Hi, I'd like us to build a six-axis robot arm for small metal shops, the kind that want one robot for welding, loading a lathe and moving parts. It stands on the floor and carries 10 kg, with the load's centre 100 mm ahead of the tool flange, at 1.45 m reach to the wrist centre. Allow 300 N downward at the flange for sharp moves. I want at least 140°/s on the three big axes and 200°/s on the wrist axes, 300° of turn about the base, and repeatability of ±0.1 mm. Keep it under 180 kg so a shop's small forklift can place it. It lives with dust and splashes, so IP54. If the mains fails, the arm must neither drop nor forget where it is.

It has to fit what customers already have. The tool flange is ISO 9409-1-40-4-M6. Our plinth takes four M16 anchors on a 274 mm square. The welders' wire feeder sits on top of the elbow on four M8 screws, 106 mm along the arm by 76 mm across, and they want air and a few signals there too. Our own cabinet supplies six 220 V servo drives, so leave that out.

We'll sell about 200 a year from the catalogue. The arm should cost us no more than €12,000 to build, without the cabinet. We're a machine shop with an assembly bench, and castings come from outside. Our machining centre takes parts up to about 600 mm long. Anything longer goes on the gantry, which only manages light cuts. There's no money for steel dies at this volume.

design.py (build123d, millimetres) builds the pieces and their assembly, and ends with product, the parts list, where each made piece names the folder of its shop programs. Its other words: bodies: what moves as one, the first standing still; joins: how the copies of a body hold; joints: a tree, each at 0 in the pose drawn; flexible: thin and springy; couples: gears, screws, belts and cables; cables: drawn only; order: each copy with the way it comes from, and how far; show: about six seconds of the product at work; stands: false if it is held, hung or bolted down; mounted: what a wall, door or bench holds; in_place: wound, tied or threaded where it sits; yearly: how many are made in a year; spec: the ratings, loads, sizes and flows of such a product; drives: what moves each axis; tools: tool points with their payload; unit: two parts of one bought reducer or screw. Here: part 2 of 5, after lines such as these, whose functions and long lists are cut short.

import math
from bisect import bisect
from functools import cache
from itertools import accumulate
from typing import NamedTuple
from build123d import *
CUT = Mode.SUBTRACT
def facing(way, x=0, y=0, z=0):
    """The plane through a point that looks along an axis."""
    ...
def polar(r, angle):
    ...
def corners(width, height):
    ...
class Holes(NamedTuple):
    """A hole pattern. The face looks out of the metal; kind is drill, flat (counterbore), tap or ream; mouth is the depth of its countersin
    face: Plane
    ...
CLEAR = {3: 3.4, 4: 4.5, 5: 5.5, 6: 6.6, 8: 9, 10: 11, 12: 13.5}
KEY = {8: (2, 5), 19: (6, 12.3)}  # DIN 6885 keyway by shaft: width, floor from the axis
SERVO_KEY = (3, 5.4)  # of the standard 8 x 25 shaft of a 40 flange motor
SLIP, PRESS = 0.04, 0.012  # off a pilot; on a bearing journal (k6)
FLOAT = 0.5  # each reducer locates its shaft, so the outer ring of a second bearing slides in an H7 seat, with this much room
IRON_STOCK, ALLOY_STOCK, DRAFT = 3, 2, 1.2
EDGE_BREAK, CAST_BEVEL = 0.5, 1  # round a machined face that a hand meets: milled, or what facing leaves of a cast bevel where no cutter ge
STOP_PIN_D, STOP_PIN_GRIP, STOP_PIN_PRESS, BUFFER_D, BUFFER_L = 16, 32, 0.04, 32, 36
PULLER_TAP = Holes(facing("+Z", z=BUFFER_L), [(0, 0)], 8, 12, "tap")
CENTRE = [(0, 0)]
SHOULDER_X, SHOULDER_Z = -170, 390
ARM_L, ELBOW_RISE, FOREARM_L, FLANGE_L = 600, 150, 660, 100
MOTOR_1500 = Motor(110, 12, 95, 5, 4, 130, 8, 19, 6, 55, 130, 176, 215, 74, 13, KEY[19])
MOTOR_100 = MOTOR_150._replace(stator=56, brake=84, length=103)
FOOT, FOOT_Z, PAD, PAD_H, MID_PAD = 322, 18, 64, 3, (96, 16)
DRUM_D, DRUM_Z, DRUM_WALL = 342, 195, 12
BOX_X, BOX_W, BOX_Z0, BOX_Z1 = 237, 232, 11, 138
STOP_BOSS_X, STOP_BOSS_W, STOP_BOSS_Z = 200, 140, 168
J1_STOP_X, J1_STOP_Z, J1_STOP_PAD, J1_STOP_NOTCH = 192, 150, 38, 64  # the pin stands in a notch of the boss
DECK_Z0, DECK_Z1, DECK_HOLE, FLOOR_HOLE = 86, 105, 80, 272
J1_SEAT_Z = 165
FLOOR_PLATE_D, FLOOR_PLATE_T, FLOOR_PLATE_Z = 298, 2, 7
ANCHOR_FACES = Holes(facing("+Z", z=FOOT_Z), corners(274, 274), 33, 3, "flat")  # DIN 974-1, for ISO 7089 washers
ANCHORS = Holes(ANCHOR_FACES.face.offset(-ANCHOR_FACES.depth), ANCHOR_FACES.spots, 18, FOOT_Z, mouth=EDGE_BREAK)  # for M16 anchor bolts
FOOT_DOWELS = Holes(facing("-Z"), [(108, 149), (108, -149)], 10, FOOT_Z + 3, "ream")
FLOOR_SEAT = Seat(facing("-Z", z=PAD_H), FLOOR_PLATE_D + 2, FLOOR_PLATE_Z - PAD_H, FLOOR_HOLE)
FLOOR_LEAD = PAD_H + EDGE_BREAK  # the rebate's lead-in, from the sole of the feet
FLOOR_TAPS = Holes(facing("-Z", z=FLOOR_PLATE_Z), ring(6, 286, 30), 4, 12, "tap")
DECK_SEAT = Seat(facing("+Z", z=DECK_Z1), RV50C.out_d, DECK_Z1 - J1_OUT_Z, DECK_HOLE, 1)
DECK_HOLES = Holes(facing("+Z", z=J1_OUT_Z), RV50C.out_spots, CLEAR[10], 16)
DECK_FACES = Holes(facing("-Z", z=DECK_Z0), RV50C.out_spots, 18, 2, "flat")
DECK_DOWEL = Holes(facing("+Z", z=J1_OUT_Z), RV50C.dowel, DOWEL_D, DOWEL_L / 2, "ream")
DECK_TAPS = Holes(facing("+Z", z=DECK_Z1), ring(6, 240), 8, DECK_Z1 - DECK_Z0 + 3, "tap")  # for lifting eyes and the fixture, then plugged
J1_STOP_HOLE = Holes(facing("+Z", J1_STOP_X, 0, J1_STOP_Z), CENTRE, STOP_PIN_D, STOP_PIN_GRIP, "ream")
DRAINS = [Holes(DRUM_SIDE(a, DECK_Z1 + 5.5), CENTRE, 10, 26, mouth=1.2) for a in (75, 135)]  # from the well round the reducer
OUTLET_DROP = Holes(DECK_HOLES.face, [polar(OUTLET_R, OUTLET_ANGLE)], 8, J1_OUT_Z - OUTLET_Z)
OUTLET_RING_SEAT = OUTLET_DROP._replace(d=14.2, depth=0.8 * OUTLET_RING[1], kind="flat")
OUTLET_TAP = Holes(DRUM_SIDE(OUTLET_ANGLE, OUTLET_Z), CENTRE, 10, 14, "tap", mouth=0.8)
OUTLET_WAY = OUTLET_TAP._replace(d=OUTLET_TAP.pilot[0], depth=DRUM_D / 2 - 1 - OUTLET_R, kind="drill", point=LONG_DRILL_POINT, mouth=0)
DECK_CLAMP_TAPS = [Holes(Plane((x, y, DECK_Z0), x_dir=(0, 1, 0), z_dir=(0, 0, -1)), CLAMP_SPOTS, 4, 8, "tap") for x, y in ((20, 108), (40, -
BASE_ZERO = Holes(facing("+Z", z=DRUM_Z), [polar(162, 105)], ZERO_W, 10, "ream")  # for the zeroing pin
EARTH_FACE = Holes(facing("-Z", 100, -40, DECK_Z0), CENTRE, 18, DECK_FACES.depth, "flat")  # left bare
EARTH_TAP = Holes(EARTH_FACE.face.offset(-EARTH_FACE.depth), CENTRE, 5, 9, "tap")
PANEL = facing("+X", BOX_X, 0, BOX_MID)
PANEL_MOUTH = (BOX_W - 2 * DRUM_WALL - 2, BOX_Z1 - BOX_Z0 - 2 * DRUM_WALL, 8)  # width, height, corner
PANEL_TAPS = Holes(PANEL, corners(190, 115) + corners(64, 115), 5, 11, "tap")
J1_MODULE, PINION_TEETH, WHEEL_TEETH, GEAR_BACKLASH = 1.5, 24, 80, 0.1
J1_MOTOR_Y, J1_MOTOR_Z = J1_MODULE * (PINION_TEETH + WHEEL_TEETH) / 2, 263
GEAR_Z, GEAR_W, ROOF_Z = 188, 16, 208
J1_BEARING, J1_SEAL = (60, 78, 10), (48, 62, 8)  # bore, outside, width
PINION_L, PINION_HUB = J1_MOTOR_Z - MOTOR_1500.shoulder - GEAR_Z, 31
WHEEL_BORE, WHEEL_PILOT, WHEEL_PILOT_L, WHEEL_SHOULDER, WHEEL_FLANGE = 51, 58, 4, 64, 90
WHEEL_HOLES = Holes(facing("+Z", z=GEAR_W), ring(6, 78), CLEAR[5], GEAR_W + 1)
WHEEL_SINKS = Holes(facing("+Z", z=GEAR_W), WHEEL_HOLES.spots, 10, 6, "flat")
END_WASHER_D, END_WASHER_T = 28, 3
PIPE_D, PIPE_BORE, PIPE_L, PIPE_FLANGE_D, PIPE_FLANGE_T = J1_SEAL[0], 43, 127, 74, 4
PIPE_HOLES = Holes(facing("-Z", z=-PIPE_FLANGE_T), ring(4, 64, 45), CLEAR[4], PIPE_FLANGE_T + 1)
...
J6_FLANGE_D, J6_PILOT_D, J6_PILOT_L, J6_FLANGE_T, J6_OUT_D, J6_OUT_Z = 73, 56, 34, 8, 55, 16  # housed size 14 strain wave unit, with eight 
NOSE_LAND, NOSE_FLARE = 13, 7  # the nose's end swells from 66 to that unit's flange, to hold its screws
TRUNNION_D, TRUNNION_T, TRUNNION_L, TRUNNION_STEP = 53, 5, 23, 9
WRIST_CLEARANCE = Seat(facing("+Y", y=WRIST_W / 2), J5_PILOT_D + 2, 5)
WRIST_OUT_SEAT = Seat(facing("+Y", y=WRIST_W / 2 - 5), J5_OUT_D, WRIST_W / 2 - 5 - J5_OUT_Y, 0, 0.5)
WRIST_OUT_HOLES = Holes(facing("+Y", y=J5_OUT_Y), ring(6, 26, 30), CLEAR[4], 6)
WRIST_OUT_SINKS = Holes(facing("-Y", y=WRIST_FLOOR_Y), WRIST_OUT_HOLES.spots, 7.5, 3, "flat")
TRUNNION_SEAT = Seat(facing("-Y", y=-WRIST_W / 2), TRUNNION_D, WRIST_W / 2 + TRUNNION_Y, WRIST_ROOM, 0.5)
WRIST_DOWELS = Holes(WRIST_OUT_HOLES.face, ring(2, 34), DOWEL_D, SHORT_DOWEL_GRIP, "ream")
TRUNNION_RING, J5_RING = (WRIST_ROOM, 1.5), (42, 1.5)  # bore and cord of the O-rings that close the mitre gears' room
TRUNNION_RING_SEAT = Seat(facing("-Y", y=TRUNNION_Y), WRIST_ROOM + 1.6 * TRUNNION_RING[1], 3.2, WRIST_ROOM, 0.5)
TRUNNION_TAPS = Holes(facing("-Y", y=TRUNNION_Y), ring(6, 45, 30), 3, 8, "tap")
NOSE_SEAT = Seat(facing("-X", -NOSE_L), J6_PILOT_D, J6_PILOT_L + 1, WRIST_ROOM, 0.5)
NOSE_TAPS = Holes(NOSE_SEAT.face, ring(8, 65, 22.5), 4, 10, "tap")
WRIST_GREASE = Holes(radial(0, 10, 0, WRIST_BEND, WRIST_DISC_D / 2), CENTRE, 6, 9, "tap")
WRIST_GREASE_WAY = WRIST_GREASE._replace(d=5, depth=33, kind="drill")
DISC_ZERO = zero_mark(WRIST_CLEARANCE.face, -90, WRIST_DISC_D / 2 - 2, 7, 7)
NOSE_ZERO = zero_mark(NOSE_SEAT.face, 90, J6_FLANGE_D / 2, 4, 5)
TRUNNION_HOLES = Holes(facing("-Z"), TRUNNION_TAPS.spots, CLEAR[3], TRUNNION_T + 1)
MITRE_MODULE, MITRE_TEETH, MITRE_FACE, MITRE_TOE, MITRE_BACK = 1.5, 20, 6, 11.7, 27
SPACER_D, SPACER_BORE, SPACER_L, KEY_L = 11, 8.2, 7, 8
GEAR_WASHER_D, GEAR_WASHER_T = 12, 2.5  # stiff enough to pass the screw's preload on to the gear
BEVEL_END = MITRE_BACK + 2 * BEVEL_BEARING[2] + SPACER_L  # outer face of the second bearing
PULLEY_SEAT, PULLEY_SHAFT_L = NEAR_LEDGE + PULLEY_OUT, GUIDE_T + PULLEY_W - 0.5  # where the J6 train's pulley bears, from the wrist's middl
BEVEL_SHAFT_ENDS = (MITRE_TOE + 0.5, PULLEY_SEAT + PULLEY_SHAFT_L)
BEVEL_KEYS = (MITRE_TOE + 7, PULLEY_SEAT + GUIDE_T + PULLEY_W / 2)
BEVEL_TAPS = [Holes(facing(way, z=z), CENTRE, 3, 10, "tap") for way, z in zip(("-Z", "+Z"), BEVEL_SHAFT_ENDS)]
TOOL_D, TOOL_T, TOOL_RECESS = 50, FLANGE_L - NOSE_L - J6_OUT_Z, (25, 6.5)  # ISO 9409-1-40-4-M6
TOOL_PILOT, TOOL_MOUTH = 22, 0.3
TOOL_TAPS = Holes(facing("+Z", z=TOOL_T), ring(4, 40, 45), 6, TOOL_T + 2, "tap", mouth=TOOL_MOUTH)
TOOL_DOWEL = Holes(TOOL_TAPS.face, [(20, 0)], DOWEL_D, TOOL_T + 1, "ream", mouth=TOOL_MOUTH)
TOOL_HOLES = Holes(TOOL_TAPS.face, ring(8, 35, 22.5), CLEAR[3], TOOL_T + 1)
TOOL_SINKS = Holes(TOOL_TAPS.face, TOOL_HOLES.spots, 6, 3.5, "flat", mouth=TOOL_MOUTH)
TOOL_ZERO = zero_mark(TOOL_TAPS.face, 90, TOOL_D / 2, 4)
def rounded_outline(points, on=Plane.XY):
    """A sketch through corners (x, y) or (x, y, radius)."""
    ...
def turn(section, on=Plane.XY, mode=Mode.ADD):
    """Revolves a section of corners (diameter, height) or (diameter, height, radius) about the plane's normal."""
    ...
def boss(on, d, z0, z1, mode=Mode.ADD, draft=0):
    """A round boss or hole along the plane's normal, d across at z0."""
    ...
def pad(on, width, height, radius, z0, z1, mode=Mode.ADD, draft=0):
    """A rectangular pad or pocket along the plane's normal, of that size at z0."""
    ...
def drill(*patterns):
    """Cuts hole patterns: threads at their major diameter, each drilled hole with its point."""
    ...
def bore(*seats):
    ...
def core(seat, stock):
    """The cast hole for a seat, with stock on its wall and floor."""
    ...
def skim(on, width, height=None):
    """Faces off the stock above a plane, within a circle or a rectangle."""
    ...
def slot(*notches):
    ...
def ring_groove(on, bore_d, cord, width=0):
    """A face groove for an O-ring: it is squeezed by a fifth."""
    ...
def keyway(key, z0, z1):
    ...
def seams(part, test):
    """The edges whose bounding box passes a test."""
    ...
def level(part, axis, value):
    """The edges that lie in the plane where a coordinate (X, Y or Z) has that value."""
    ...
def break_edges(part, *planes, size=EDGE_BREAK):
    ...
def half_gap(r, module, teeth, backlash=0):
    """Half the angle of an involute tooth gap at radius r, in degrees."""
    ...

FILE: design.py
def teeth_outline(tip_d, module, teeth, backlash=0):
    """A toothed wheel with a tooth on +x."""
    root = module * (teeth / 2 - 1.25)
    radii = (root, (root + tip_d / 2) / 2, tip_d / 2)
    gap = [half_gap(r, module, teeth, backlash) for r in radii]
    with BuildSketch() as wheel:
        with BuildLine():
            for middle in ((k + 0.5) * 360 / teeth for k in range(teeth)):
                ThreePointArc([polar(r, middle - g) for r, g in zip(radii, gap)])
                Line(polar(root, middle - gap[0]), polar(root, middle + gap[0]))
                ThreePointArc([polar(r, middle + g) for r, g in zip(radii, gap)])
                ThreePointArc([polar(tip_d / 2, middle + a) for a in (gap[2], 180 / teeth, 360 / teeth - gap[2])])
        make_face()
    return wheel.sketch


def arm_section(x, y0, y1, z0, z1):
    """The upper arm's outline across x: a full oval, widest at the parting, with draft to both sides."""
    y, half, edges = (y0 + y1) / 2, (y1 - y0) / 2, []
    for high in (z1 - ARM_MID, z0 - ARM_MID):
        lean = math.tan(math.radians(2)) * abs(high)
        turns = [k * math.pi / 400 for k in range(401)]
        rise = [abs(math.sin(t)) ** (2 / ARM_FULLNESS) if 0 < k < 400 else 0 for k, t in enumerate(turns)]
        fine = [Vector(x, y + (half - lean * r) * math.copysign(abs(math.cos(t)) ** (2 / ARM_FULLNESS), math.cos(t)), ARM_MID + high * r) for t, r in zip(turns, rise)]
        run = [0, *accumulate((b - a).length for a, b in zip(fine, fine[1:]))]
        spots = [(bisect(run, s := run[-1] * k / 16) - 1, s) for k in range(1, 16)]
        points = [fine[0], *(fine[i] + (fine[i + 1] - fine[i]) * ((s - run[i]) / (run[i + 1] - run[i])) for i, s in spots), fine[-1]]
        ways = [Vector(0, -lean, way * high).normalized() * (run[-1] / 16) for way in (1, -1)]
        edges.append(Edge.make_spline(points, ways, parameters=list(range(17)), scale=False))
    return Face(Wire(edges))


def arm_sections(wall):
    return [arm_section(x, y0 + wall, y1 - wall, z0 + wall, z1 - wall) for x, y0, y1, z0, z1 in ARM_ROWS]


# ================================================================ Castings: each as poured, then as machined
@cache
def base_casting():
    top = DRUM_Z + IRON_STOCK
    inside = DRUM_D - 2 * DRUM_WALL
    with BuildPart() as base:
        boss(Plane.XY, DRUM_D, FOOT_Z, top, draft=1)
        pad(facing("+Z", (BOX_X + IRON_STOCK + 100) / 2), BOX_X + IRON_STOCK - 100, BOX_W, 0, FOOT_Z, BOX_Z1, draft=1)
        fillet(seams(base, lambda b: b.size.Z > 100 and b.size.X < 10 and 100 < b.min.X < 140 and abs(b.min.Y) > 100), 12)
        with BuildPart() as stop_boss:
            pad(facing("+Z", STOP_BOSS_X - 35), 70, STOP_BOSS_W, 8, BOX_Z1 - 1, STOP_BOSS_Z + IRON_STOCK, draft=3)
            pad(facing("+Z", STOP_BOSS_X - 35), 90, J1_STOP_NOTCH, 0, J1_STOP_Z - IRON_STOCK, DRUM_Z, CUT, draft=-3)
            chamfer(level(stop_boss, "Z", STOP_BOSS_Z + IRON_STOCK), IRON_STOCK + CAST_BEVEL)
            fillet([edge for edge in level(stop_boss, "Z", J1_STOP_Z - IRON_STOCK) if edge.bounding_box().size.Y < 1], 3)
        fillet([edge for edge in level(base, "Z", BOX_Z1) if edge.bounding_box().max.X < STOP_BOSS_X + 1 and abs(edge.center().Y) < STOP_BOSS_W / 2 + 1], 4)
        pad(facing("+Z", (BOX_X + IRON_STOCK + 100) / 2), BOX_X + IRON_STOCK - 100, BOX_W, 0, BOX_Z0, FOOT_Z)
        pad(facing("+Z", BOX_X - 2, 0), 10, BOX_W - 8, 0, BOX_Z0, BOX_Z1 - 2)
        with BuildPart(mode=CUT):  # the bevel round the connector face
            with BuildSketch(PANEL.offset(-2 * CAST_BEVEL)) as root:
                Trapezoid(BOX_W + 2 * CAST_BEVEL, BOX_Z1 - BOX_Z0 + 2 * CAST_BEVEL, 89)
            extrude(root.sketch, 2 * IRON_STOCK)
            extrude(root.sketch, 2 * IRON_STOCK, taper=45, mode=CUT)
        boss(Plane.XY, DRUM_D, FOOT_Z, PAD_H, draft=3)
        pad(Plane.XY, FOOT, FOOT, 16, PAD_H, FOOT_Z)
        with BuildPart() as blend:  # from the drum into the feet
            turn([(DRUM_D - 4, FOOT_Z), (DRUM_D + 22, FOOT_Z), (DRUM_D + 22, FOOT_Z + 0.4), (DRUM_D - 0.4, FOOT_Z + 0.4, 8), (DRUM_D - 1, FOOT_Z + 20), (DRUM_D - 4, FOOT_Z + 20)])
            pad(Plane.XY, FOOT - 2, FOOT - 2, 16, 0, DRUM_Z, Mode.INTERSECT)
        for x, y in corners(FOOT - PAD - 4, FOOT - PAD - 4):
            pad(facing("+Z", x, y), PAD, PAD, 14, -IRON_STOCK, PAD_H)
        for place in ANCHOR_FACES.places():  # a bevelled dish for each spot face
            boss(Plane(place), ANCHOR_FACES.d, -CAST_BEVEL, 2, CUT, draft=-45)
        for side in (-1, 1):
            pad(facing("+Z", 0, side * (FOOT / 2 - 6)), *MID_PAD, 6, -IRON_STOCK, PAD_H)
        turn([(0, DECK_Z1), (inside - 9, DECK_Z1, 8), (inside - 5, top), (0, top)], mode=CUT)
        turn([(0, -IRON_STOCK), (FLOOR_HOLE, -IRON_STOCK), (FLOOR_HOLE, 17), (inside - 2, 17, 6), (inside - 4, DECK_Z0, 8),
              (DECK_HOLE, DECK_Z0), (DECK_HOLE, DECK_Z1), (0, DECK_Z1)], mode=CUT)
        with BuildPart(mode=CUT) as tunnel:  # the connector box opens under the deck
            pad(PANEL, *PANEL_MOUTH, -130, 10)
            for side in (-1, 1):  # and into the stop boss
                pad(facing("+Z", STOP_BOSS_X - 31, side * 49), 40, 22, 5, BOX_Z1 - DRUM_WALL - 1, STOP_BOSS_Z - 9)
            boss(Plane.XY, DRUM_D - 3, DECK_Z0 - 8, DRUM_Z, CUT)
        boss(facing("+Z", J1_STOP_X), J1_STOP_PAD, BOX_Z1 - 1, J1_STOP_Z + IRON_STOCK, draft=3)  # round the stop pin, above and below the box's roof
        pad(facing("+Z", J1_STOP_X - 7), J1_STOP_PAD + 14, J1_STOP_PAD, 16, J1_STOP_Z - STOP_PIN_GRIP - 9, BOX_Z1 - DRUM_WALL + 1)
    return base.part


def make_base():
    with BuildPart() as base:
        add(base_casting())
        skim(facing("-Z"), 2 * FOOT, 2 * FOOT)
        skim(facing("+Z", z=DRUM_Z), DRUM_D)
        skim(PANEL, 2 * BOX_W, 2 * BOX_Z1)
        with BuildPart(mode=CUT):  # top of the stop boss
            pad(facing("+Z", STOP_BOSS_X - 20, 0, STOP_BOSS_Z), 60, STOP_BOSS_W + 20, 0, 0, 5)
            boss(Plane.XY, DRUM_D - 2, 0, DRUM_Z, CUT)
        skim(J1_STOP_HOLE.face, J1_STOP_PAD + 2)
        bore(FLOOR_SEAT._replace(face=facing("-Z"), depth=FLOOR_PLATE_Z, lead=FLOOR_LEAD), DECK_SEAT)
        drill(ANCHORS, ANCHOR_FACES, FOOT_DOWELS, FLOOR_TAPS, DECK_HOLES, DECK_FACES, DECK_DOWEL, DECK_TAPS, EARTH_FACE, EARTH_TAP, J1_STOP_HOLE, PANEL_TAPS,
              *DRAINS, OUTLET_DROP, OUTLET_RING_SEAT, OUTLET_WAY, OUTLET_TAP, *DECK_CLAMP_TAPS, BASE_ZERO)
    return base.part


@cache
def turntable_casting():
    half, seat_z = RING_W / 2, J1_SEAT_Z - IRON_STOCK
    motor = facing("+Z", 0, J1_MOTOR_Y)
    with BuildPart() as table:
        turn([(0, seat_z), (HUB_D, seat_z), (HUB_D + 3, DISC_Z0, 6), (LIP_D - 2 * LIP_T - 1, DISC_Z0, 2), (LIP_D - 2 * LIP_T, LIP_Z, 2), (LIP_D - 1, LIP_Z, 2), (LIP_D, DISC_Z0, 2),
              (DISC_D, DISC_Z0), (DISC_D - 0.4, DISC_Z1 - 3, 2), (DISC_D - 12, DISC_Z1 - 3), (DISC_D - 18, DISC_Z1), (GEAR_CASE_D + 4, DISC_Z1, 3), (GEAR_CASE_D, GEAR_CASE_Z, 5),
              (PIPE_BOSS_D, GEAR_CASE_Z, 3), (PIPE_BOSS_D - 18, PIPE_BOSS_Z, 3), (0, PIPE_BOSS_Z)])
        with BuildPart() as shoulder:  # ring and web
            with BuildSketch(facing("-Y", y=half)) as side:
                Polygon(*SHOULDER_OUTLINE, align=None)
                with Locations((SHOULDER_X, SHOULDER_Z)):
                    Circle(RING_D / 2)
                fillet([corner for corner in side.vertices() if DISC_Z1 < corner.Y < SHOULDER_Z - 1], 20)
            extrude(amount=RING_W)
            fillet([e for e in level(shoulder, "Y", -half) + level(shoulder, "Y", half) if e.center().Z > DISC_Z1], 3)
        with BuildPart():  # the blend at its foot
            (front, _), (rear, _), low, high = *SHOULDER_OUTLINE[:2], DISC_Z1 + 0.3, DISC_Z1 + 2 * SHOULDER_BLEND
            toe = [(SHOULDER_BLEND + 1, DISC_Z0), (SHOULDER_BLEND + 1, low), (0.4, low, SHOULDER_BLEND), (-0.4, high)]
            extrude(rounded_outline([(half + y, *rest) for y, *rest in toe] + [(-half - y, *rest) for y, *rest in toe[::-1]], facing("+X", rear)), -RING_D, dir=(1, 0, 0))
            extrude(rounded_outline([(front - x, *rest) for x, *rest in toe] + [(rear - 1, high), (rear - 1, DISC_Z0)], facing("-Y")), RING_W, both=True, mode=Mode.INTERSECT)
            boss(Plane.XY, DISC_D - 14, DISC_Z0 + 1, high, Mode.INTERSECT)
        with BuildPart() as skirt:  # the curved ribs that lead the shoulder's load into the disc
            with BuildSketch(facing("-Y")):
                with BuildLine():
                    Spline(SKIRT_EDGE)
                    Polyline(SKIRT_EDGE[-1], (SKIRT_EDGE[-1][0], DISC_Z1 - 1), (-86, DISC_Z1 - 1), (-86, SKIRT_EDGE[0][1]), SKIRT_EDGE[0])
                make_face()
            extrude(amount=SKIRT_D, both=True)
            turn([(SKIRT_D - 2 * SKIRT_T - 4, DISC_Z1 - 1), (SKIRT_D + 14, DISC_Z1 - 1), (SKIRT_D + 14, DISC_Z1 + 0.3), (SKIRT_D + 2, DISC_Z1 + 0.3, 5),
                  (SKIRT_D - 2, SHOULDER_Z + 20), (SKIRT_D - 2 * SKIRT_T, SHOULDER_Z + 20)], mode=Mode.INTERSECT)
            pad(facing("+Z", 0, SKIRT_D / 2), SKIRT_D, SKIRT_D, 0, FAR_SKIRT_Z, SHOULDER_Z + 30, CUT)
            end, sill = -J1_PAD / 2 - FAR_SKIRT_R, J1_MOTOR_Z - 4
            extrude(rounded_outline([(0, sill), (end, sill, FAR_SKIRT_R), (end, SHOULDER_Z), (0, SHOULDER_Z)], facing("-Y")), SKIRT_D, dir=(0, 1, 0), mode=CUT)
            pad(facing("+Z", 50, SKIRT_D / 2), 120, SKIRT_D, 0, 0, SHOULDER_Z, CUT)
        turn([(0, DISC_Z1 - 1), (82, DISC_Z1 - 1), (80, J1_MOTOR_Z - J1_PAD_T - 12, 10), (104, J1_MOTOR_Z - J1_PAD_T), (0, J1_MOTOR_Z - J1_PAD_T)], motor)
        pad(motor, J1_PAD, J1_PAD, 10, J1_MOTOR_Z - J1_PAD_T, J1_MOTOR_Z + IRON_STOCK)
        break_edges(table, J1_MOTOR_TAPS.face.offset(IRON_STOCK), size=IRON_STOCK + CAST_BEVEL)
        ear = [(STRIKER_X, STRIKER_L / 2 - 1), (STRIKER_ROOT_X, STRIKER_ROOT_W / 2), (STRIKER_ROOT_X + 8, STRIKER_ROOT_W / 2)]
        extrude(rounded_outline(ear + [(x, -y) for x, y in ear[::-1]], Plane.XY.offset(DISC_Z0)), DISC_Z1 - DISC_Z0, dir=(0, 0, 1))
        with BuildPart() as striker:
            for z in (STRIKER_Z, DISC_Z1):
                pad(facing("+Z", STRIKER_X), STRIKER_D + 0.5, STRIKER_L + 0.5, 7, DISC_Z0, z, draft=1.5)
            fillet(level(striker, "Z", STRIKER_Z), 2)
        for x, y in LIFT_TAPS.spots:
            turn([(0, DISC_Z1 - 1), (26, DISC_Z1 - 1), (19, LIFT_BOSS_Z), (0, LIFT_BOSS_Z)], facing("+Z", x, y))
        for x, y in KEEPER_TAPS.spots:
            boss(facing("+Z", x, y), KEEPER_BOSS_D, KEEPER_Z + IRON_STOCK, GEAR_CASE_Z - 1, draft=-3)
        for angle in J2_STOP_ANGLES:  # lugs for the stop pins, which run out into the ring behind them
            with BuildPart():
                with BuildSketch(SHOULDER_FAR(half - STOP_LUG_L)) as lug:
                    with Locations(Rot(0, 0, angle - 90)):
                        with Locations((J2_STOP_R, 0)):
                            Circle(STOP_BOSS_D / 2)
                        with Locations((RING_D / 2 - 12, 0)):
                            Rectangle(2, STOP_LUG_W)
                    make_hull(lug.edges())
                extrude(amount=STOP_LUG_L)
                reach = 2 * J2_STOP_R + STOP_BOSS_D + 2
                turn([(0, -STOP_LUG_L), (RING_D - 1, -STOP_LUG_L), (reach, -STOP_PIN_GRIP - 2), (reach, 0), (0, 0)], J2_STOP_HOLES.face, Mode.INTERSECT)
        for place in J2_STOP_HOLES.places():
            boss(Plane(place), STOP_BOSS_D - 1, 0, IRON_STOCK)
        pad(J2_GREASE[0].face, *J2_INLET_PAD, -30, 0)
        for side in (-1, 1):  # the web's pockets
            with BuildPart(mode=CUT) as pocket:
                with BuildSketch(facing("-Y", y=side * WEB_T / 2)) as floor:
                    Polygon(*WEB_POCKET, align=None)
                    with Locations((SHOULDER_X, SHOULDER_Z)):
                        Circle(RING_D / 2 + 0.5, mode=CUT)
                    fillet(floor.vertices().sort_by_distance((*WEB_POCKET[0], 0))[1:], 5)
                    fillet(floor.vertices().sort_by_distance((*WEB_POCKET[0], 0))[0], RIB_FOOT_R)
                extrude(amount=half + 10, dir=(0, side, 0))
                fillet(level(pocket, "Y", side * WEB_T / 2), 4)
        boss(facing("-Y", WEB_HOLE_X, 0, WEB_HOLE_Z), WEB_HOLE_D, -WEB_T, WEB_T, CUT)
        turn([(0, -RECESS_Y), (RECESS_D - 2, -RECESS_Y, 3), (RECESS_D + 1, half + 25), (0, half + 25)], SHOULDER_NEAR(0), CUT)
        pad(SHOULDER_NEAR(0), J2_PAD, J2_PAD, 13, -RECESS_Y - 1, IRON_STOCK - J2_MOTOR_Y)
        for seat in (J2_FLANGE_ROOM, J2_CASE_SEAT):
            core(seat, IRON_STOCK)
        turn([(0, -30), (J2_MOTOR_SEAT.hole, -30), (J2_MOTOR_SEAT.hole, -4), (J2_GREASE_D, -4, 5), (J2_GREASE_D, J2_SEAT_Y), (0, J2_SEAT_Y)], SHOULDER_FAR(0), CUT)
        boss(facing("+Y", SHOULDER_X + J2_INLET_X - 8, 0, SHOULDER_Z), J2_INLET_BAY, -3.5, J2_SEAT_Y, CUT)
        turn([(0, seat_z), (J1_CASE_SEAT.hole, seat_z), (J1_CASE_SEAT.hole, GEAR_Z - 4, 6), (134, ROOF_Z, 6), (GROMMET_SEAT.hole, ROOF_Z), (GROMMET_SEAT.hole, PIPE_BOSS_Z), (0, PIPE_BOSS_Z)], mode=CUT)
        for seat in (J1_BEARING_SEAT, J1_SEAL_SEAT):
            core(seat, IRON_STOCK)
        turn([(0, GEAR_Z - 6), (PINION_ROOM, GEAR_Z - 6, 4), (PINION_ROOM, J1_MOTOR_Z + 5), (0, J1_MOTOR_Z + 5)], motor, CUT)
        boss(Plane(HARNESS_WAY, z_dir=(-3, 2, -1)), HARNESS_WAY_D, -24, 26, CUT)  # cable ways
        boss(facing("-X", *J2_LEAD_WAY), LEAD_WAY_D, -12, 10, CUT)
    return table.part


def make_turntable():
    with BuildPart() as table:
        add(turntable_casting())
        skim(J1_CASE_SEAT.face, HUB_D + 10)
        skim(J1_MOTOR_TAPS.face, J1_PAD + 2, J1_PAD + 2)
        skim(J2_MOTOR_TAPS.face, RECESS_D - 8)
        for place in J2_STOP_HOLES.places():
            skim(Plane(place), STOP_BOSS_D + 2)
        for place in KEEPER_TAPS.places():
            skim(Plane(place), KEEPER_BOSS_D + 3)
        bore(J1_CASE_SEAT, J1_BEARING_SEAT, J1_RELIEF, J1_SEAL_SEAT, GROMMET_SEAT, J1_RING_SEAT, J1_MOTOR_SEAT, J2_RING_SEAT, J2_MOTOR_SEAT, J2_FLANGE_ROOM, J2_CASE_SEAT)
        drill(J1_CASE_TAPS, J1_MOTOR_TAPS, J2_MOTOR_TAPS, J2_CASE_TAPS, J2_STOP_HOLES, J1_GREASE, *J2_GREASE_WAYS, *J2_GREASE, LIFT_TAPS, HOOD_TAPS, TABLE_CLAMP_TAPS, TABLE_ZERO,
              KEEPER_TAPS, SKIRT_TAP)
        slot(RING_ZERO, RING_LABEL)
    return table.part

@cache
def hood_casting():
    with BuildPart() as hood:
        for wall, mode in ((0, Mode.ADD), (HOOD_WALL, CUT)):
            with BuildPart(mode=mode) as shell:
                (foot, _), (knee, knee_z), (top, top_z) = HOOD_SECTION
                side = [(foot - 1.2 * wall, -ALLOY_STOCK), (foot - 1.2 * wall, 0), (knee - wall, knee_z - wall / 2, 8), (top - wall / 3, top_z - wall, 8)]
                extrude(rounded_outline(side + [(-y, *rest) for y, *rest in side[::-1]], facing("+X", HOOD_X)), HOOD_D / 2, dir=(1, 0, 0))
                turn([(0, -ALLOY_STOCK), (HOOD_D - 2 * wall, -ALLOY_STOCK), (HOOD_D - 2 * wall - 3, HOOD_H + 1), (0, HOOD_H + 1)], mode=Mode.INTERSECT)
                fillet(seams(shell, lambda b: b.min.X > HOOD_X + 1 and b.max.Z > 1), 5 - wall / 2)
                for x, y in HOOD_SPOTS * bool(wall):
                    pad(Plane((1.1 * x, 1.1 * y, 0), (x, y, 0), (0, 0, 1)), 45, 14, 6.5, -ALLOY_STOCK, HOOD_H, CUT, draft=-1.5)
    return hood.part


def make_turntable_cover():
    with BuildPart() as hood:
        add(hood_casting())
        skim(facing("-Z"), 2 * HOOD_D)
        drill(HOOD_HOLES, HOOD_FACES)
    return hood.part


@cache
def upper_arm_skin():
    top = ARM_FACE + IRON_STOCK
    with BuildPart() as arm:
        loft(arm_sections(0))
        turn([(0, ROOT_Z - ARM_PILOT - IRON_STOCK), (ROOT_D - 5, ROOT_Z - ARM_PILOT - IRON_STOCK), (ROOT_D, ARM_MID), (ROOT_D - 2, ARM_MID + 26, 14), (LID_DS[0] + 6, ARM_FACE - 3), (LID_DS[0] + 5, top), (0, top)])
        turn([(0, HEAD_Z - ARM_PILOT - IRON_STOCK), (HEAD_D - 4, HEAD_Z - ARM_PILOT - IRON_STOCK), (HEAD_D, ARM_MID), (HEAD_D - 2, top), (0, top)], facing("+Z", ARM_L))
        for end in (lambda box: box.max.X < ROOT_D / 2 + 12, lambda box: box.min.X > ARM_L - HEAD_D / 2 - 18):  # the shank blends into both hubs
            fillet(ShapeList(seams(arm, end)).filter_by(GeomType.BSPLINE), 8)
        pad(facing("+Z", HATCH_X, HATCH_Y), HATCH_L + 4, HATCH_W + 4, 16, ARM_FACE - 14, top, draft=3)
        tongue, web = BLOCK_TAPS.face, BLOCK_X - ROOT_D / 2 + 8  # the tongue and the J3 pin's post, each with a web to its hub
        pad(tongue, BLOCK_T, TONGUE_W + 2 * IRON_STOCK, 3, IRON_STOCK, tongue.origin.Z - 146, draft=-DRAFT)
        pad(Plane(tongue.location * Pos(-web / 2)), web, TONGUE_WEB, 0, -2, tongue.origin.Z - 146, draft=-DRAFT)
        boss(J3_POST, J3_POST_D, J3_PIN_Z - IRON_STOCK, J3_PIN_Z + STOP_PIN_GRIP, draft=-DRAFT)
        pad(Plane(J3_POST.location * Pos(-J3_POST_D / 2)), J3_POST_D / 2, J3_POST_D - 10, 0, J3_PIN_Z + 2, J3_PIN_Z + STOP_PIN_GRIP, draft=-DRAFT)
        for seat in (ROOT_SEAT, HEAD_SEAT):
            boss(seat.face, seat.d - 2 * IRON_STOCK, IRON_STOCK, IRON_STOCK - seat.depth, CUT, draft=3)
            boss(seat.face, ARM_RECESS_D + 1, IRON_STOCK - seat.depth, -seat.depth - ARM_RECESS, CUT, draft=3)
    return arm.part


@cache
def upper_arm_room():
    with BuildPart() as room:
        loft(arm_sections(ARM_WALL))
        for (x, z, _), d, mouth in zip(ARM_ENDS, (ROOT_D, HEAD_D), ARM_MOUTHS):
            turn([(0, z + ARM_FLOOR), (d - 23, z + ARM_FLOOR, 3), (d - 20, ARM_MID + 14, 5), (mouth, ARM_FACE - 13), (mouth, ARM_FACE + 30), (0, ARM_FACE + 30)], facing("+Z", x))
        post_end = J3_PIN_Z + STOP_PIN_GRIP + 11  # the post goes on inside, round the pin
        turn([(0, J3_PIN_Z), (J3_POST_D + 6, J3_PIN_Z), (J3_POST_D, post_end, 6), (0, post_end)], J3_POST, CUT)
        pad(facing("+Z", HATCH_X, HATCH_Y), *HATCH_MOUTH, 12, ARM_MID + 5, ARM_FACE + 30)
    return room.part


def make_upper_arm():
    with BuildPart() as arm:
        add(upper_arm_skin())
        add(upper_arm_room(), mode=CUT)
        skim(facing("+Z", ARM_L / 2, 0, ARM_FACE), 2 * ARM_L, 2 * ROOT_D)
        skim(ROOT_SEAT.face, ROOT_D)
        skim(HEAD_SEAT.face, HEAD_D)
        break_edges(arm, *(taps.face for taps in (*LID_TAPS, HATCH_TAPS)), ROOT_SEAT.face, HEAD_SEAT.face)
        skim(J3_STOP_HOLE.face, J3_POST_D + 2)
        skim(BLOCK_TAPS.face, BLOCK_T + 2, BLOCK_W)
        for side in (-1, 1):  # the tongue's flanks
            pad(Plane(BLOCK_TAPS.face.location * Pos(0, side * ((TONGUE_W - TONGUE_PLAY) / 2 + 4))), BLOCK_T + 2, 8, 0, -BLOCK_LEG - 1, 0, CUT)
        bore(ROOT_SEAT, HEAD_SEAT)
        drill(*ARM_HOLES, *ARM_SINKS, *ARM_VENT_WAYS, *ARM_VENTS, *ARM_FIXTURE_TAPS, *ARM_DOWELS, *LID_TAPS, HATCH_TAPS, BLOCK_TAPS, J3_STOP_HOLE, ARM_EARTH_FACE, ARM_EARTH_TAP)
        slot(*ARM_ZEROS)
    return arm.part


@cache
def elbow_casting():
    barrel, far, near = facing("+X", 0, 0, BARREL_Z), facing("+Y"), facing("-Y")
    front, rear, spigot_y = BARREL_X0 - ALLOY_STOCK, BARREL_X1 + ALLOY_STOCK, CAN_LAP - J3_NECK_Y
    with BuildPart() as elbow:
        turn([(0, BARREL_FRONT), (BARREL_D, BARREL_FRONT, 8), (BARREL_D - 0.4, rear), (0, rear)], barrel)
        boss(facing("+X", 0, 0, ELBOW_RISE), BARREL_NOSE_D, BARREL_FRONT + 10, front)
        turn([(0, -spigot_y), (CAN_D, -spigot_y), (CAN_D + 1, J3_NECK_Y - ALLOY_STOCK), (J3_NECK_D - 2, J3_NECK_Y - ALLOY_STOCK), (J3_NECK_D - 0.8, J3_STEP_Y, 2), (J3_STEP_D - 0.8, J3_STEP_Y, 2),
              (J3_STEP_D, -5, 2), (J3_RING_D - 0.4, -5, 3), (J3_RING_D, 0), (J3_RING_D - 3, J3_RING_Y, 3), (0, J3_RING_Y)], far)
        for way, flip, width in zip((near, far), (1, -1), GUSSET_W):  # the gusset; its far side backs the front stop lug
            extrude(rounded_outline([(x, flip * z) for x, z in GUSSET], way), width, taper=DRAFT)
        with BuildPart(mode=CUT):  # its pocket
            extrude(rounded_outline([(x, z, 4) for x, z in GUSSET_POCKET], near.offset(5)), 50, taper=-2)
            boss(near, J3_NECK_D + 2, 0, 60, CUT, draft=1.5)
        pad(SERVICE, SERVICE_W + 4, SERVICE_H + 4, 8, -26, ALLOY_STOCK, draft=3)  # for the user's signals and air
        for place in FEEDER_TAPS.places():
            boss(Plane(place), FEEDER_BOSS_D + 5, -22, ALLOY_STOCK, draft=6)
            fillet(elbow.edges(Select.NEW), 3)
        boss(ELBOW_GLAND_TAP.face, GLAND_BOSS_D + 3, -36, ALLOY_STOCK, draft=3)
        pad(facing("-Y", LEAD_BLOCK_X, 0, 66), LEAD_BLOCK_W, 34, 6, 0, 49, draft=DRAFT)
        boss(J4_DRAIN.face, 18, -8, 0, draft=5)
        for start in (J3_LUGS[0], J3_LUGS[1] - J3_LUG_SPAN):  # the stop lugs
            with BuildPart() as lug:
                with BuildSketch(far.offset(J3_LUG_Y)) as top:
                    with BuildLine():
                        arcs = [CenterArc((0, 0), r, start - 90, J3_LUG_SPAN) for r in J3_LUG_RADII]
                        for end in (0, 1):
                            Line(arcs[0] @ end, arcs[1] @ end)
                    make_face()
                    fillet(top.vertices(), 3)
                extrude(amount=-J3_LUG_Y, taper=-DRAFT)
                fillet(level(lug, "Y", J3_LUG_Y), 2)
        turn([(0, BULKHEAD_X), (BARREL_D - 2 * BARREL_WALL, BULKHEAD_X, 5), (BARREL_D - 2 * BARREL_WALL, rear), (0, rear)], barrel, CUT)
        pad(SERVICE, *SERVICE_MOUTH, -20, 5, CUT)
        for place in FEEDER_TAPS.places():  # inside the barrel, behind the screws
            boss(Plane(place), FEEDER_BOSS_D - 2, -25, -5)
        for place in CAP_TAPS.places():
            turn([(0, ALLOY_STOCK), (11, ALLOY_STOCK), (11, -22, 5), (0, -22)], Plane(place))
        for place in J4_PLATE_TAPS.places() + JUNCTION_TAPS.places():
            boss(Plane(place), 15, BULKHEAD_X - POST_X - 1, ALLOY_STOCK, draft=2)
        core(J4_FLANGE_ROOM, ALLOY_STOCK)
        boss(J4_FRONT(0), J4_CASE_SEAT.hole, -BULKHEAD_X - 1, -BARREL_X0, CUT)
        for seat in (J3_FLANGE_ROOM, J3_CASE_SEAT):
            core(seat, ALLOY_STOCK)
        turn([(0, -spigot_y), (J3_TUNNEL_D, -spigot_y), (J3_TUNNEL_D, J3_MOTOR_Y - ALLOY_STOCK, 2), (J3_MOTOR_SEAT.hole, J3_MOTOR_Y - ALLOY_STOCK), (J3_MOTOR_SEAT.hole, J3_MOTOR_Y + 9),
              (J3_GREASE_D, J3_MOTOR_Y + 9, 3), (J3_GREASE_D, J3_SEAT_Y), (0, J3_SEAT_Y)], far, CUT)
        boss(facing("+Z", *J3_LEAD_WAY), J3_LEAD_WAY_D, 30, 85, CUT)
    return elbow.part


def make_elbow_housing():
    with BuildPart() as elbow:
        add(elbow_casting())
        skim(J4_FRONT(BARREL_X0), BARREL_NOSE_D + 2)
        skim(CAP_TAPS.face, BARREL_D + 0.4)
        for place in FEEDER_TAPS.places():
            skim(Plane(place), FEEDER_BOSS_D + 5)
        skim(ELBOW_GLAND_TAP.face, GLAND_BOSS_D + 1)
        skim(SERVICE, SERVICE_W + 4, SERVICE_H + 4)
        for place in J4_PLATE_TAPS.places() + JUNCTION_TAPS.places():
            skim(Plane(place), 16)
        turn([(CAN_SPIGOT, 0), (CAN_SPIGOT + 20, 0), (CAN_SPIGOT + 20, CAN_LAP + 1), (CAN_SPIGOT, CAN_LAP + 1)], CAN_SHOULDER, CUT)
        break_edges(elbow, J4_HOUSING_SEAT.face, CAP_TAPS.face, CAN_SHOULDER, SERVICE, ELBOW_GLAND_TAP.face, *map(Plane, FEEDER_TAPS.places()))
        bore(J4_FLANGE_ROOM, J4_HOUSING_SEAT, J4_CASE_SEAT, J3_MOTOR_ROOM, J3_MOTOR_SEAT, J3_FLANGE_ROOM, J3_CASE_SEAT)
        ring_groove(J3_MOTOR_SEAT.face, *J3_MOTOR_RING, J3_GROOVE_W)
        drill(J4_CASE_TAPS, BRACKET_TAPS, CAP_TAPS, J4_PLATE_TAPS, JUNCTION_TAPS, FEEDER_TAPS, SERVICE_TAPS, ELBOW_GLAND_TAP, J4_DRAIN_WAY, J4_DRAIN,
              J3_MOTOR_TAPS, J3_CASE_TAPS, *J3_GREASE_WAYS, *J3_GREASE, *CAN_TAPS)
        slot(ELBOW_ZERO, CAP_PRY)
    return elbow.part


@cache
def cap_casting():
    with BuildPart() as cap:
        turn([(0, -ALLOY_STOCK), (CAP_SECTION[0][0], -ALLOY_STOCK), *CAP_SECTION])
        with BuildPart(mode=CUT):
            rim = BARREL_D - 1 - 2 * CAP_WALL
            turn([(0, -ALLOY_STOCK), (rim, -ALLOY_STOCK), (rim - 1, 6.5, 8), (88, 34, 10), (65, 37), (0, 37)])
            for x, y in CAP_SPOTS:
                boss(facing("+Z", x, y), 16, -ALLOY_STOCK, 30, CUT, draft=-2)
    return cap.part


def make_elbow_cap():
    with BuildPart() as cap:
        add(cap_casting())
        skim(facing("-Z"), 2 * BARREL_D)
        with BuildSketch(facing("+Z", z=CAP_GRIP)):
            with PolarLocations(CAP_PCD / 2 + CAP_NOTCH, len(CAP_SPOTS)):
                SlotCenterToCenter(2 * CAP_NOTCH, CAP_NOTCH)
        extrude(amount=CAP_SECTION[-1][1], mode=CUT)
        drill(CAP_HOLES)
    return cap.part


def fork_outline(height, on):
    with BuildSketch(on) as outline:
        with Locations((FORK_L / 2, 0)):
            SlotCenterToCenter(FORK_L, height)
    return outline.sketch


@cache
def forearm_casting():
    rim_y, inside = FAR_Y + ALLOY_STOCK, FORK_H - 2 * FORK_WALL - 2
    neck, flange_x = facing("+X"), NECK_X - NECK_FLANGE_T
    (mouth_x, mouth_z), (tip_x, tip_z) = CROTCH
    with BuildPart() as forearm:
        for way, y in (("-Y", NEAR_Y), ("+Y", FAR_Y)):
            extrude(fork_outline(FORK_H, facing(way)), y + ALLOY_STOCK, taper=1)
        turn([(0, FORK_L), (NECK_D + 22, FORK_L + 14), (NECK_D, FORK_L + 50, 40), (NECK_D, flange_x, 1.5), (COLLAR_D, flange_x, 1), (COLLAR_D, NECK_X + ALLOY_STOCK), (0, NECK_X + ALLOY_STOCK)], neck)
        gap = [(-FORK_H, -mouth_z), (mouth_x, -mouth_z), (tip_x, -tip_z, 22), (tip_x, tip_z, 22), (mouth_x, mouth_z), (-FORK_H, mouth_z)]
        extrude(rounded_outline(gap, facing("-Y")), FORK_GAP / 2, both=True, mode=CUT)
        fillet(seams(forearm, lambda b: b.max.X < mouth_x and max(-b.min.Y, b.max.Y) < FORK_GAP / 2 + 0.01 and (b.min.X < 1 or min(abs(b.min.Z), abs(b.max.Z)) > FORK_H / 2 - 1.5)), 3)
        with BuildSketch(*[facing(way).offset(FORK_GAP / 2) for way in ("-Y", "+Y")]):
            Circle(CHEEK_PAD_D / 2)
            Rectangle(CHEEK_PAD_X, CHEEK_PAD_D, align=(Align.MIN, Align.CENTER))
        extrude(amount=-ALLOY_STOCK)
        with BuildPart(mode=CUT) as bay:  # the motors' room
            extrude(fork_outline(inside, facing("-Y")), FORK_GAP / 2, both=True)
            extrude(rounded_outline([(x + 9, *rest) for x, *rest in gap], facing("-Y")), FORK_GAP / 2, both=True, mode=CUT)
            fillet(level(bay, "Y", -FORK_GAP / 2) + level(bay, "Y", FORK_GAP / 2), 4)
        boss(neck, NECK_SEAT.hole, FORK_L + 10, NECK_X + ALLOY_STOCK, CUT)
        for way, taps in (("-Y", NEAR_COVER_TAPS), ("+Y", FAR_COVER_TAPS)):  # the belts' rooms
            with BuildSketch(facing(way).offset(POCKET_Y)) as pocket:
                add(fork_outline(inside, Plane.XY))
                with Locations((-8, 0)):
                    Rectangle(100, FORK_H, mode=CUT)
                Circle(FLANGE_WALLS[0].hole / 2)
                with Locations((35, 0)):
                    Rectangle(30, 50)
                with Locations(taps.spots[len(COVER_SPOTS):] or [(0, FORK_H)]):
                    Circle(6, mode=CUT)
            extrude(amount=rim_y, mode=CUT)
        for way, room in (("+Y", J5_FLANGE_ROOM), ("-Y", CARTRIDGE_ROOM)):
            boss(facing(way), room.d + 2, POCKET_Y - 1, abs(room.face.origin.Y))
        for taps in WRIST_PLATE_TAPS:
            for place in taps.places():
                pad(Plane(place), PLATE_L + 8, 13, 3, POCKET_Y - abs(place.position.Y) - 1, ALLOY_STOCK)
        for x, z in TIE_SPOTS:
            boss(facing("-Y", x, 0, z), 16, POCKET_Y - 1, NEAR_Y + ALLOY_STOCK, draft=3)
        for x in (J5_CENTRES, J6_CENTRES):
            pad(facing("-Y", x + 7), 68, WINDOW_H, 4, FORK_GAP / 2 - 1, rim_y, CUT)
        pad(facing("+Y", 233), 206, WINDOW_H, 4, FORK_GAP / 2 - 1, rim_y, CUT)
        boss(facing("+Y"), J5_CASE_SEAT.hole, -rim_y, rim_y, CUT)
    return forearm.part


def make_forearm():
    with BuildPart() as forearm:
        add(forearm_casting())
        for taps in (NEAR_COVER_TAPS, FAR_COVER_TAPS):
            skim(taps.face, 2 * NECK_X, 2 * FORK_H)
        skim(NECK_SEAT.face, COLLAR_D + 2)
        break_edges(forearm, NECK_SEAT.face)
        pad(Plane.XY, 2 * CHEEK_PAD_X, FORK_GAP, 0, -FORK_H / 2, FORK_H / 2, CUT)
        for taps in WRIST_PLATE_TAPS:
            for place in taps.places():
                pad(Plane(place), PLATE_L + 10, 15, 5, 0, 5, CUT)
        with BuildSketch(facing("+Z", z=LABEL_Z)):
            with Locations(LABELS):
                SlotOverall(LABEL_L, LABEL_W)
        extrude(amount=3, taper=-45, mode=CUT)
        bore(*FLANGE_WALLS, J5_FLANGE_ROOM, J5_CASE_SEAT, CARTRIDGE_ROOM, CARTRIDGE_SEAT, NECK_SEAT)
        drill(NEAR_COVER_TAPS, FAR_COVER_TAPS, TIE_HOLES, TIE_SINKS, J5_CASE_TAPS, CARTRIDGE_TAPS, CLIP_TAP, *WRIST_PLATE_TAPS, NECK_HOLES, NECK_DOWEL)
        slot(NECK_ZERO, CHEEK_ZERO)
    return forearm.part


@cache
def side_cover_casting():
    with BuildPart() as cover:
        for wall, mode in ((0, Mode.ADD), (COVER_WALL, CUT)):
            with BuildPart(mode=mode) as shell:
                rows = [(FORK_H - 2 - 2 * wall, -ALLOY_STOCK), (FORK_H - 2.6 - 2 * wall, COVER_SIDE - wall / 2), (COVER_TOP - wall, COVER_H - wall)]
                for (height, z), (next_height, next_z) in zip(rows, rows[1:]):
                    extrude(fork_outline(height, Plane.XY.offset(z)), next_z - z, taper=math.degrees(math.atan((height - next_height) / 2 / (next_z - z))))
                fillet(level(shell, "Z", rows[1][1]) + level(shell, "Z", rows[2][1]), 3)
                for x, y in (COVER_SPOTS + TAIL_SPOTS + TIE_SPOTS) * bool(wall):
                    boss(facing("+Z", x, y), 10, -ALLOY_STOCK, COVER_H, CUT, draft=-4)
    return cover.part


def cover_holes(spots):
    return Holes(facing("-Z"), spots, CLEAR[4], COVER_GRIP + 1), Holes(facing("+Z", z=COVER_H), spots, 7.5, COVER_H - COVER_GRIP, "flat")


def make_near_cover():
    with BuildPart() as cover:
        add(side_cover_casting())
        skim(facing("-Z"), 2 * NECK_X)
        drill(*cover_holes(NEAR_COVER_TAPS.spots), TIE_TAPS)
    return cover.part


def make_far_cover():
    with BuildPart() as cover:
        add(side_cover_casting())
        skim(facing("-Z"), 2 * NECK_X)
        drill(*cover_holes(FAR_COVER_TAPS.spots))
    return cover.part


@cache
def wrist_casting():
    half, end, end_d = WRIST_W / 2 + ALLOY_STOCK, NOSE_L + ALLOY_STOCK, J6_FLANGE_D + 2 * ALLOY_STOCK
    flare = NOSE_L - NOSE_LAND - NOSE_FLARE
    with BuildPart() as wrist:
        turn([(0, -half), (WRIST_HUB_D - 2, -half, 5), (WRIST_HUB_D, -4, 4), (WRIST_DISC_D - 0.4, -3, 2), (WRIST_DISC_D, 0), (WRIST_DISC_D - 1.6, half, 5), (0, half)], facing("+Y"))
        turn([(0, 1), (NOSE_D, 1), (NOSE_D, flare, 12), (end_d, flare + NOSE_FLARE * (end_d - NOSE_D) / (J6_FLANGE_D - NOSE_D)), (end_d, end), (0, end)], facing("-X"))
        pad(facing("+Y"), 3 * NOSE_L, 2 * WRIST_DISC_D, 0, -half, half, Mode.INTERSECT)  # flats, where the nose's end swings in between the cheeks
        turn([(0, -half), (WRIST_ROOM, -half), (WRIST_ROOM, WRIST_FLOOR_Y), (0, WRIST_FLOOR_Y)], facing("+Y"), CUT)
        boss(facing("-X"), WRIST_ROOM - 1, 0, NOSE_L, CUT)
        core(NOSE_SEAT, ALLOY_STOCK)
    return wrist.part


def make_wrist_body():
    with BuildPart() as wrist:
        add(wrist_casting())
        skim(NOSE_SEAT.face, J6_FLANGE_D + 6)
        turn([(J6_FLANGE_D, 0), (J6_FLANGE_D + 6, 0), (J6_FLANGE_D + 6, -NOSE_LAND - 1), (J6_FLANGE_D, -NOSE_LAND - 1)], NOSE_SEAT.face, CUT)
        for seat in (WRIST_CLEARANCE, TRUNNION_SEAT):  # both sides, which run between the cheeks
            skim(seat.face, 3 * NOSE_L)
        bore(WRIST_CLEARANCE, WRIST_OUT_SEAT, TRUNNION_SEAT, TRUNNION_RING_SEAT, NOSE_SEAT)
        drill(WRIST_OUT_HOLES, WRIST_OUT_SINKS, WRIST_DOWELS, TRUNNION_TAPS, NOSE_TAPS, WRIST_GREASE_WAY, WRIST_GREASE)
        slot(DISC_ZERO, NOSE_ZERO)
    return wrist.part


# ================================================================ Turned pieces: (outside, inside), each a list of corners (diameter, height)
def stepped(z, *steps, edge=0.5, hollow=False):
    """A turned outline from z up through steps (diameter, up to), with its sharp edges chamfered."""
    way, points = -1 if hollow else 1, []
    for k, (d, top) in enumerate(steps):
        sharp = [d > 0 and (not 0 <= n < len(steps) or way * steps[n][0] < way * d) for n in (k - 1, k + 1)]
        points += [(d - 2 * way * edge, z), (d, z + edge)] if sharp[0] else [(d, z)]
        points += [(d, top - edge), (d - 2 * way * edge, top)] if sharp[1] else [(d, top)]
        z = top
    return points


def bored(z, *steps, edge=0.5):
    return stepped(z, *steps, edge=edge, hollow=True)


def with_fillet(outline, corner, radius):
    return [(*p, radius) if p == corner else p for p in outline]


def pulley_d(teeth):
    return round(teeth * BELT_PITCH / math.pi - 2 * PITCH_LINE, 1)


def groove_side(teeth, inset=0):
    """Half of a groove along +x, or of a cutter's path that far inside it: the centres of floor and tip radius, and the flank's ends and the tip's end on the rim."""
    rim, along, across = pulley_d(teeth) / 2, Vector(polar(1, GROOVE_FLARE)), Vector(polar(1, GROOVE_FLARE + 90))
    floor = Vector(rim - GROOVE_DEPTH + GROOVE_R, 0)
    beside = floor + across * (GROOVE_R + GROOVE_TIP_R)
    tip = beside + along * (math.sqrt((rim - GROOVE_TIP_R) ** 2 - beside.dot(across) ** 2) - beside.dot(along))
    return floor, tip, floor + across * (GROOVE_R - inset), tip - across * (GROOVE_TIP_R + inset), tip.normalized() * (rim + inset)


def pulley_blank(teeth):
    return stepped(0, (pulley_d(teeth), PULLEY_W), edge=0.3), bored(0, (MOTOR_100.shaft_d, PULLEY_W), edge=0.3)


J1_PINION = with_fillet(stepped(0, (J1_MODULE * (PINION_TEETH + 2), GEAR_W), (PINION_HUB, PINION_L)), (PINION_HUB, GEAR_W), 0.6), bored(0, (MOTOR_1500.shaft_d, PINION_L))
J1_WHEEL = (with_fillet(stepped(0, (J1_MODULE * (WHEEL_TEETH + 2), GEAR_W), (WHEEL_SHOULDER, ROOF_Z - GEAR_Z), (J1_BEARING[0] + PRESS, ROOF_Z - GEAR_Z + J1_BEARING[2] - 0.5)), (WHEEL_SHOULDER, GEAR_W), 1),
            bored(0, (WHEEL_PILOT, WHEEL_PILOT_L), (WHEEL_BORE, ROOF_Z - GEAR_Z + J1_BEARING[2] - 0.5)))
END_WASHER = stepped(0, (END_WASHER_D, END_WASHER_T)), bored(0, (CLEAR[6], END_WASHER_T), edge=0.3)

PIPE = (stepped(-PIPE_FLANGE_T, (PIPE_FLANGE_D, 0), (PIPE_D - SLIP, PIPE_L), edge=0.8),
        [(PIPE_BORE + 5, -PIPE_FLANGE_T), (PIPE_BORE, 2.5 - PIPE_FLANGE_T), (PIPE_BORE, PIPE_L - 0.8), (PIPE_BORE + 1.6, PIPE_L)])
COLLAR = (stepped(-2, (COLLAR_SHAFT_D, J4_BEARING_Z), (J4_BEARING[0] + PRESS, J4_BEARING_Z + J4_BEARING[2]), (J4_BEARING[0] + 5, COLLAR_Z1 - COLLAR_FLANGE_T), (COLLAR_FLANGE_D, COLLAR_Z1),
                  (COLLAR_PILOT - SLIP, COLLAR_Z1 + 3), edge=0.4),
          bored(-2, (J4_OUT_D, 0), SLEEVE_FLANGE, (J4_BORE, COLLAR_FLOOR), (COLLAR_BORE, COLLAR_Z1 + 3)))
J4_HOUSING = (stepped(HOUSING_Z0, (J4_HOUSING_SEAT.d - SLIP, COLLAR_Z0), (COLLAR_D, COLLAR_Z1 - 1), edge=0.4),  # its front lip laps the collar's flange, as a labyrinth
              bored(HOUSING_Z0, (HOUSING_MOUTH, HOUSING_Z0 + HOUSING_FLANGE_T), (HOUSING_BORE, J4_BEARING_Z - FLOAT), (J4_BEARING[1], J4_BEARING_Z + J4_BEARING[2]), (COLLAR_FLANGE_D + 1, COLLAR_Z1 - 1), edge=0.4))
CARTRIDGE = (stepped(-CARTRIDGE_L, (J5_PILOT_D - SLIP / 2, 0), (CARTRIDGE_D, CARTRIDGE_T), edge=0.4),
             bored(-CARTRIDGE_L, (CARTRIDGE_LIP[0], CARTRIDGE_LIP[1] - CARTRIDGE_L), (J5_BEARING[1], CARTRIDGE_T), edge=0.4))
SLEEVE = stepped(-SLEEVE_L, (SLEEVE_D, 0), (SLEEVE_FLANGE[0] - 0.2, SLEEVE_FLANGE[1]), edge=0.3), bored(-SLEEVE_L, (SLEEVE_BORE, SLEEVE_FLANGE[1]), edge=0.3)
J4_PULLEY = (stepped(-GUIDE_T - J4_HUB_L, (J4_HUB_D, -GUIDE_T), (J4_GUIDE_D, 0), (pulley_d(J4_TEETH), PULLEY_W), edge=0.3),
             bored(-GUIDE_T - J4_HUB_L, (J4_INPUT_D, PULLEY_W)))
MOTOR_PULLEY = (stepped(-GUIDE_T, (round(pulley_d(MOTOR_TEETH)) + PULLEY_RIM, 0), (pulley_d(MOTOR_TEETH), PULLEY_W), edge=0.3),
                bored(-GUIDE_T, (MOTOR_100.shaft_d, PULLEY_W), edge=0.3))
MOTOR_SET_TAP = Holes(facing("+X", pulley_d(MOTOR_TEETH) / 2, 0, PULLEY_W / 2), CENTRE, 3, 11, "tap")  # in a groove's floor, onto the key
TRUNNION = (stepped(-3, (TRUNNION_RING[0], 0), (TRUNNION_D - SLIP, TRUNNION_T), (J5_BEARING[0] + 3, TRUNNION_STEP), (J5_BEARING[0], TRUNNION_L)),  # a push fit, between shoulder and circlip
            bored(-3, (BEVEL_BEARING[1] - 3, MITRE_BACK + TRUNNION_Y), (BEVEL_BEARING[1], TRUNNION_L)))
OUTER_GROOVE = (33, TRUNNION_STEP + J5_BEARING[2], 1.6)  # diameter, height, width, for DIN 471 35
INNER_GROOVE = (23, BEVEL_END + TRUNNION_Y, 1.1)  # for DIN 472 22
BEVEL_SHAFT = (stepped(BEVEL_SHAFT_ENDS[0], (BEVEL_BEARING[0], BEVEL_END), (SPACER_D, PULLEY_SEAT), (8 - SLIP / 2, BEVEL_SHAFT_ENDS[1]), edge=0.3),
               [(0, z) for z in BEVEL_SHAFT_ENDS])
STOP_PIN = stepped(-STOP_PIN_GRIP, (STOP_PIN_D + STOP_PIN_PRESS, BUFFER_L), edge=0.8), [(0, -STOP_PIN_GRIP), (0, BUFFER_L)]
SPACER = stepped(0, (SPACER_D, SPACER_L), edge=0.2), bored(0, (SPACER_BORE, SPACER_L), edge=0.2)
GEAR_WASHER = stepped(0, (GEAR_WASHER_D, GEAR_WASHER_T), edge=0.2), bored(0, (CLEAR[3], GEAR_WASHER_T), edge=0.2)
TOOL_FLANGE = stepped(0, (TOOL_D - SLIP / 2, TOOL_T), edge=0.8), bored(0, (TOOL_PILOT, TOOL_T - TOOL_RECESS[1]), (TOOL_RECESS[0], TOOL_T), edge=0.3)


def turn_blank(outlines):
    outside, inside = outlines
    turn(outside + inside[::-1])


def hob(tip_d, width, *teeth):
    """Cuts the tooth gaps into a blank."""
    with BuildSketch() as gaps:
        Circle(tip_d / 2 + 2)
        add(teeth_outline(tip_d + 0.4, *teeth), mode=CUT)
    extrude(gaps.sketch, width, mode=CUT)


def belt_grooves(teeth):
    """One groove lies on +x."""
    floor, tip, root, knee, rim = groove_side(teeth)
    with BuildSketch() as groove:
        with BuildLine():
            RadiusArc(floor - Vector(GROOVE_R, 0), root, GROOVE_R)
            Line(root, knee)
            RadiusArc(knee, rim, -GROOVE_TIP_R)
            Polyline(rim, rim + Vector(1, 0), (rim.X + 1, 0))
            mirror(about=Plane.XZ)
        make_face()
    with BuildSketch() as grooves:
        with PolarLocations(0, teeth):
            add(groove.sketch)
    extrude(grooves.sketch, PULLEY_W, dir=(0, 0, 1), mode=CUT)


def make_j1_pinion():
    with BuildPart() as pinion:
        turn_blank(J1_PINION)
        hob(J1_MODULE * (PINION_TEETH + 2), GEAR_W, J1_MODULE, PINION_TEETH, GEAR_BACKLASH)
        keyway(MOTOR_1500.key, 0, PINION_L)
    return pinion.part


def make_j1_centre_gear():
    with BuildPart() as wheel:
        turn_blank(J1_WHEEL)
        hob(J1_MODULE * (WHEEL_TEETH + 2), GEAR_W, J1_MODULE, WHEEL_TEETH, GEAR_BACKLASH)
        drill(WHEEL_HOLES, WHEEL_SINKS)
    return wheel.part


def make_end_washer():
    with BuildPart() as washer:
        turn_blank(END_WASHER)
    return washer.part


def make_cable_pipe():
    with BuildPart() as pipe:
        turn_blank(PIPE)
        drill(PIPE_HOLES)
    return pipe.part


def make_collar():
    with BuildPart() as collar:
        turn_blank(COLLAR)
        drill(COLLAR_HOLES, COLLAR_TAPS, COLLAR_DOWEL)
    return collar.part


def make_j4_bearing_housing():
    with BuildPart() as housing:
        turn_blank(J4_HOUSING)
        drill(HOUSING_HOLES, HOUSING_DRAIN)
        slot(HOUSING_ZERO)
    return housing.part


def make_j5_bearing_cartridge():
    with BuildPart() as cartridge:
        turn_blank(CARTRIDGE)
        drill(CARTRIDGE_HOLES, JACKING_TAPS)
    return cartridge.part


def make_cable_sleeve():
    with BuildPart() as sleeve:
        turn_blank(SLEEVE)
    return sleeve.part


def make_keyed_pulley(teeth):
    with BuildPart() as pulley:
        turn_blank(pulley_blank(teeth))
        belt_grooves(teeth)
        keyway(KEY[8], 0, PULLEY_W)
    return pulley.part


def make_small_pulley():
    return make_keyed_pulley(MOTOR_TEETH)


def make_j5_pulley():
    return make_keyed_pulley(J5_TEETH)


def make_motor_pulley():
    with BuildPart() as pulley:
        turn_blank(MOTOR_PULLEY)
        belt_grooves(MOTOR_TEETH)
        keyway(SERVO_KEY, -GUIDE_T, PULLEY_W)
        drill(MOTOR_SET_TAP)
    return pulley.part


def make_j4_pulley():
    with BuildPart() as pulley:
        turn_blank(J4_PULLEY)
        belt_grooves(J4_TEETH)
        drill(*J4_SET_TAPS)
    return pulley.part


def make_trunnion():
    with BuildPart() as trunnion:
        turn_blank(TRUNNION)
        d, z, width = OUTER_GROOVE
        turn([(d, z), (TRUNNION_D, z), (TRUNNION_D, z + width), (d, z + width)], mode=CUT)
        d, z, width = INNER_GROOVE
        boss(Plane.XY, d, z, z + width, CUT)
        drill(TRUNNION_HOLES)
    return trunnion.part


def key_seat(key, z):
    """The floor of a keyway in a shaft along z; the key stands on +x."""
    width, floor = key
    return Plane((floor - width - 0.2, 0, z), x_dir=(0, 0, 1), z_dir=(1, 0, 0))


def make_bevel_shaft():
    with BuildPart() as shaft:
        turn_blank(BEVEL_SHAFT)
        with BuildSketch(*[key_seat(KEY[8], z) for z in BEVEL_KEYS]):
            SlotOverall(KEY_L, KEY[8][0])
        extrude(amount=2, mode=CUT)
        drill(*BEVEL_TAPS)
    return shaft.part


def make_bearing_spacer():
    with BuildPart() as spacer:
        turn_blank(SPACER)
    return spacer.part


def make_gear_washer():
    with BuildPart() as washer:
        turn_blank(GEAR_WASHER)
    return washer.part


def make_tool_flange():
    with BuildPart() as flange:
        turn_blank(TOOL_FLANGE)
        drill(TOOL_TAPS, TOOL_DOWEL, TOOL_HOLES, TOOL_SINKS)
        slot(TOOL_ZERO)
    return flange.part


def make_stop_pin():
    with BuildPart() as pin:
        turn_blank(STOP_PIN)
        drill(PULLER_TAP)
    return pin.part
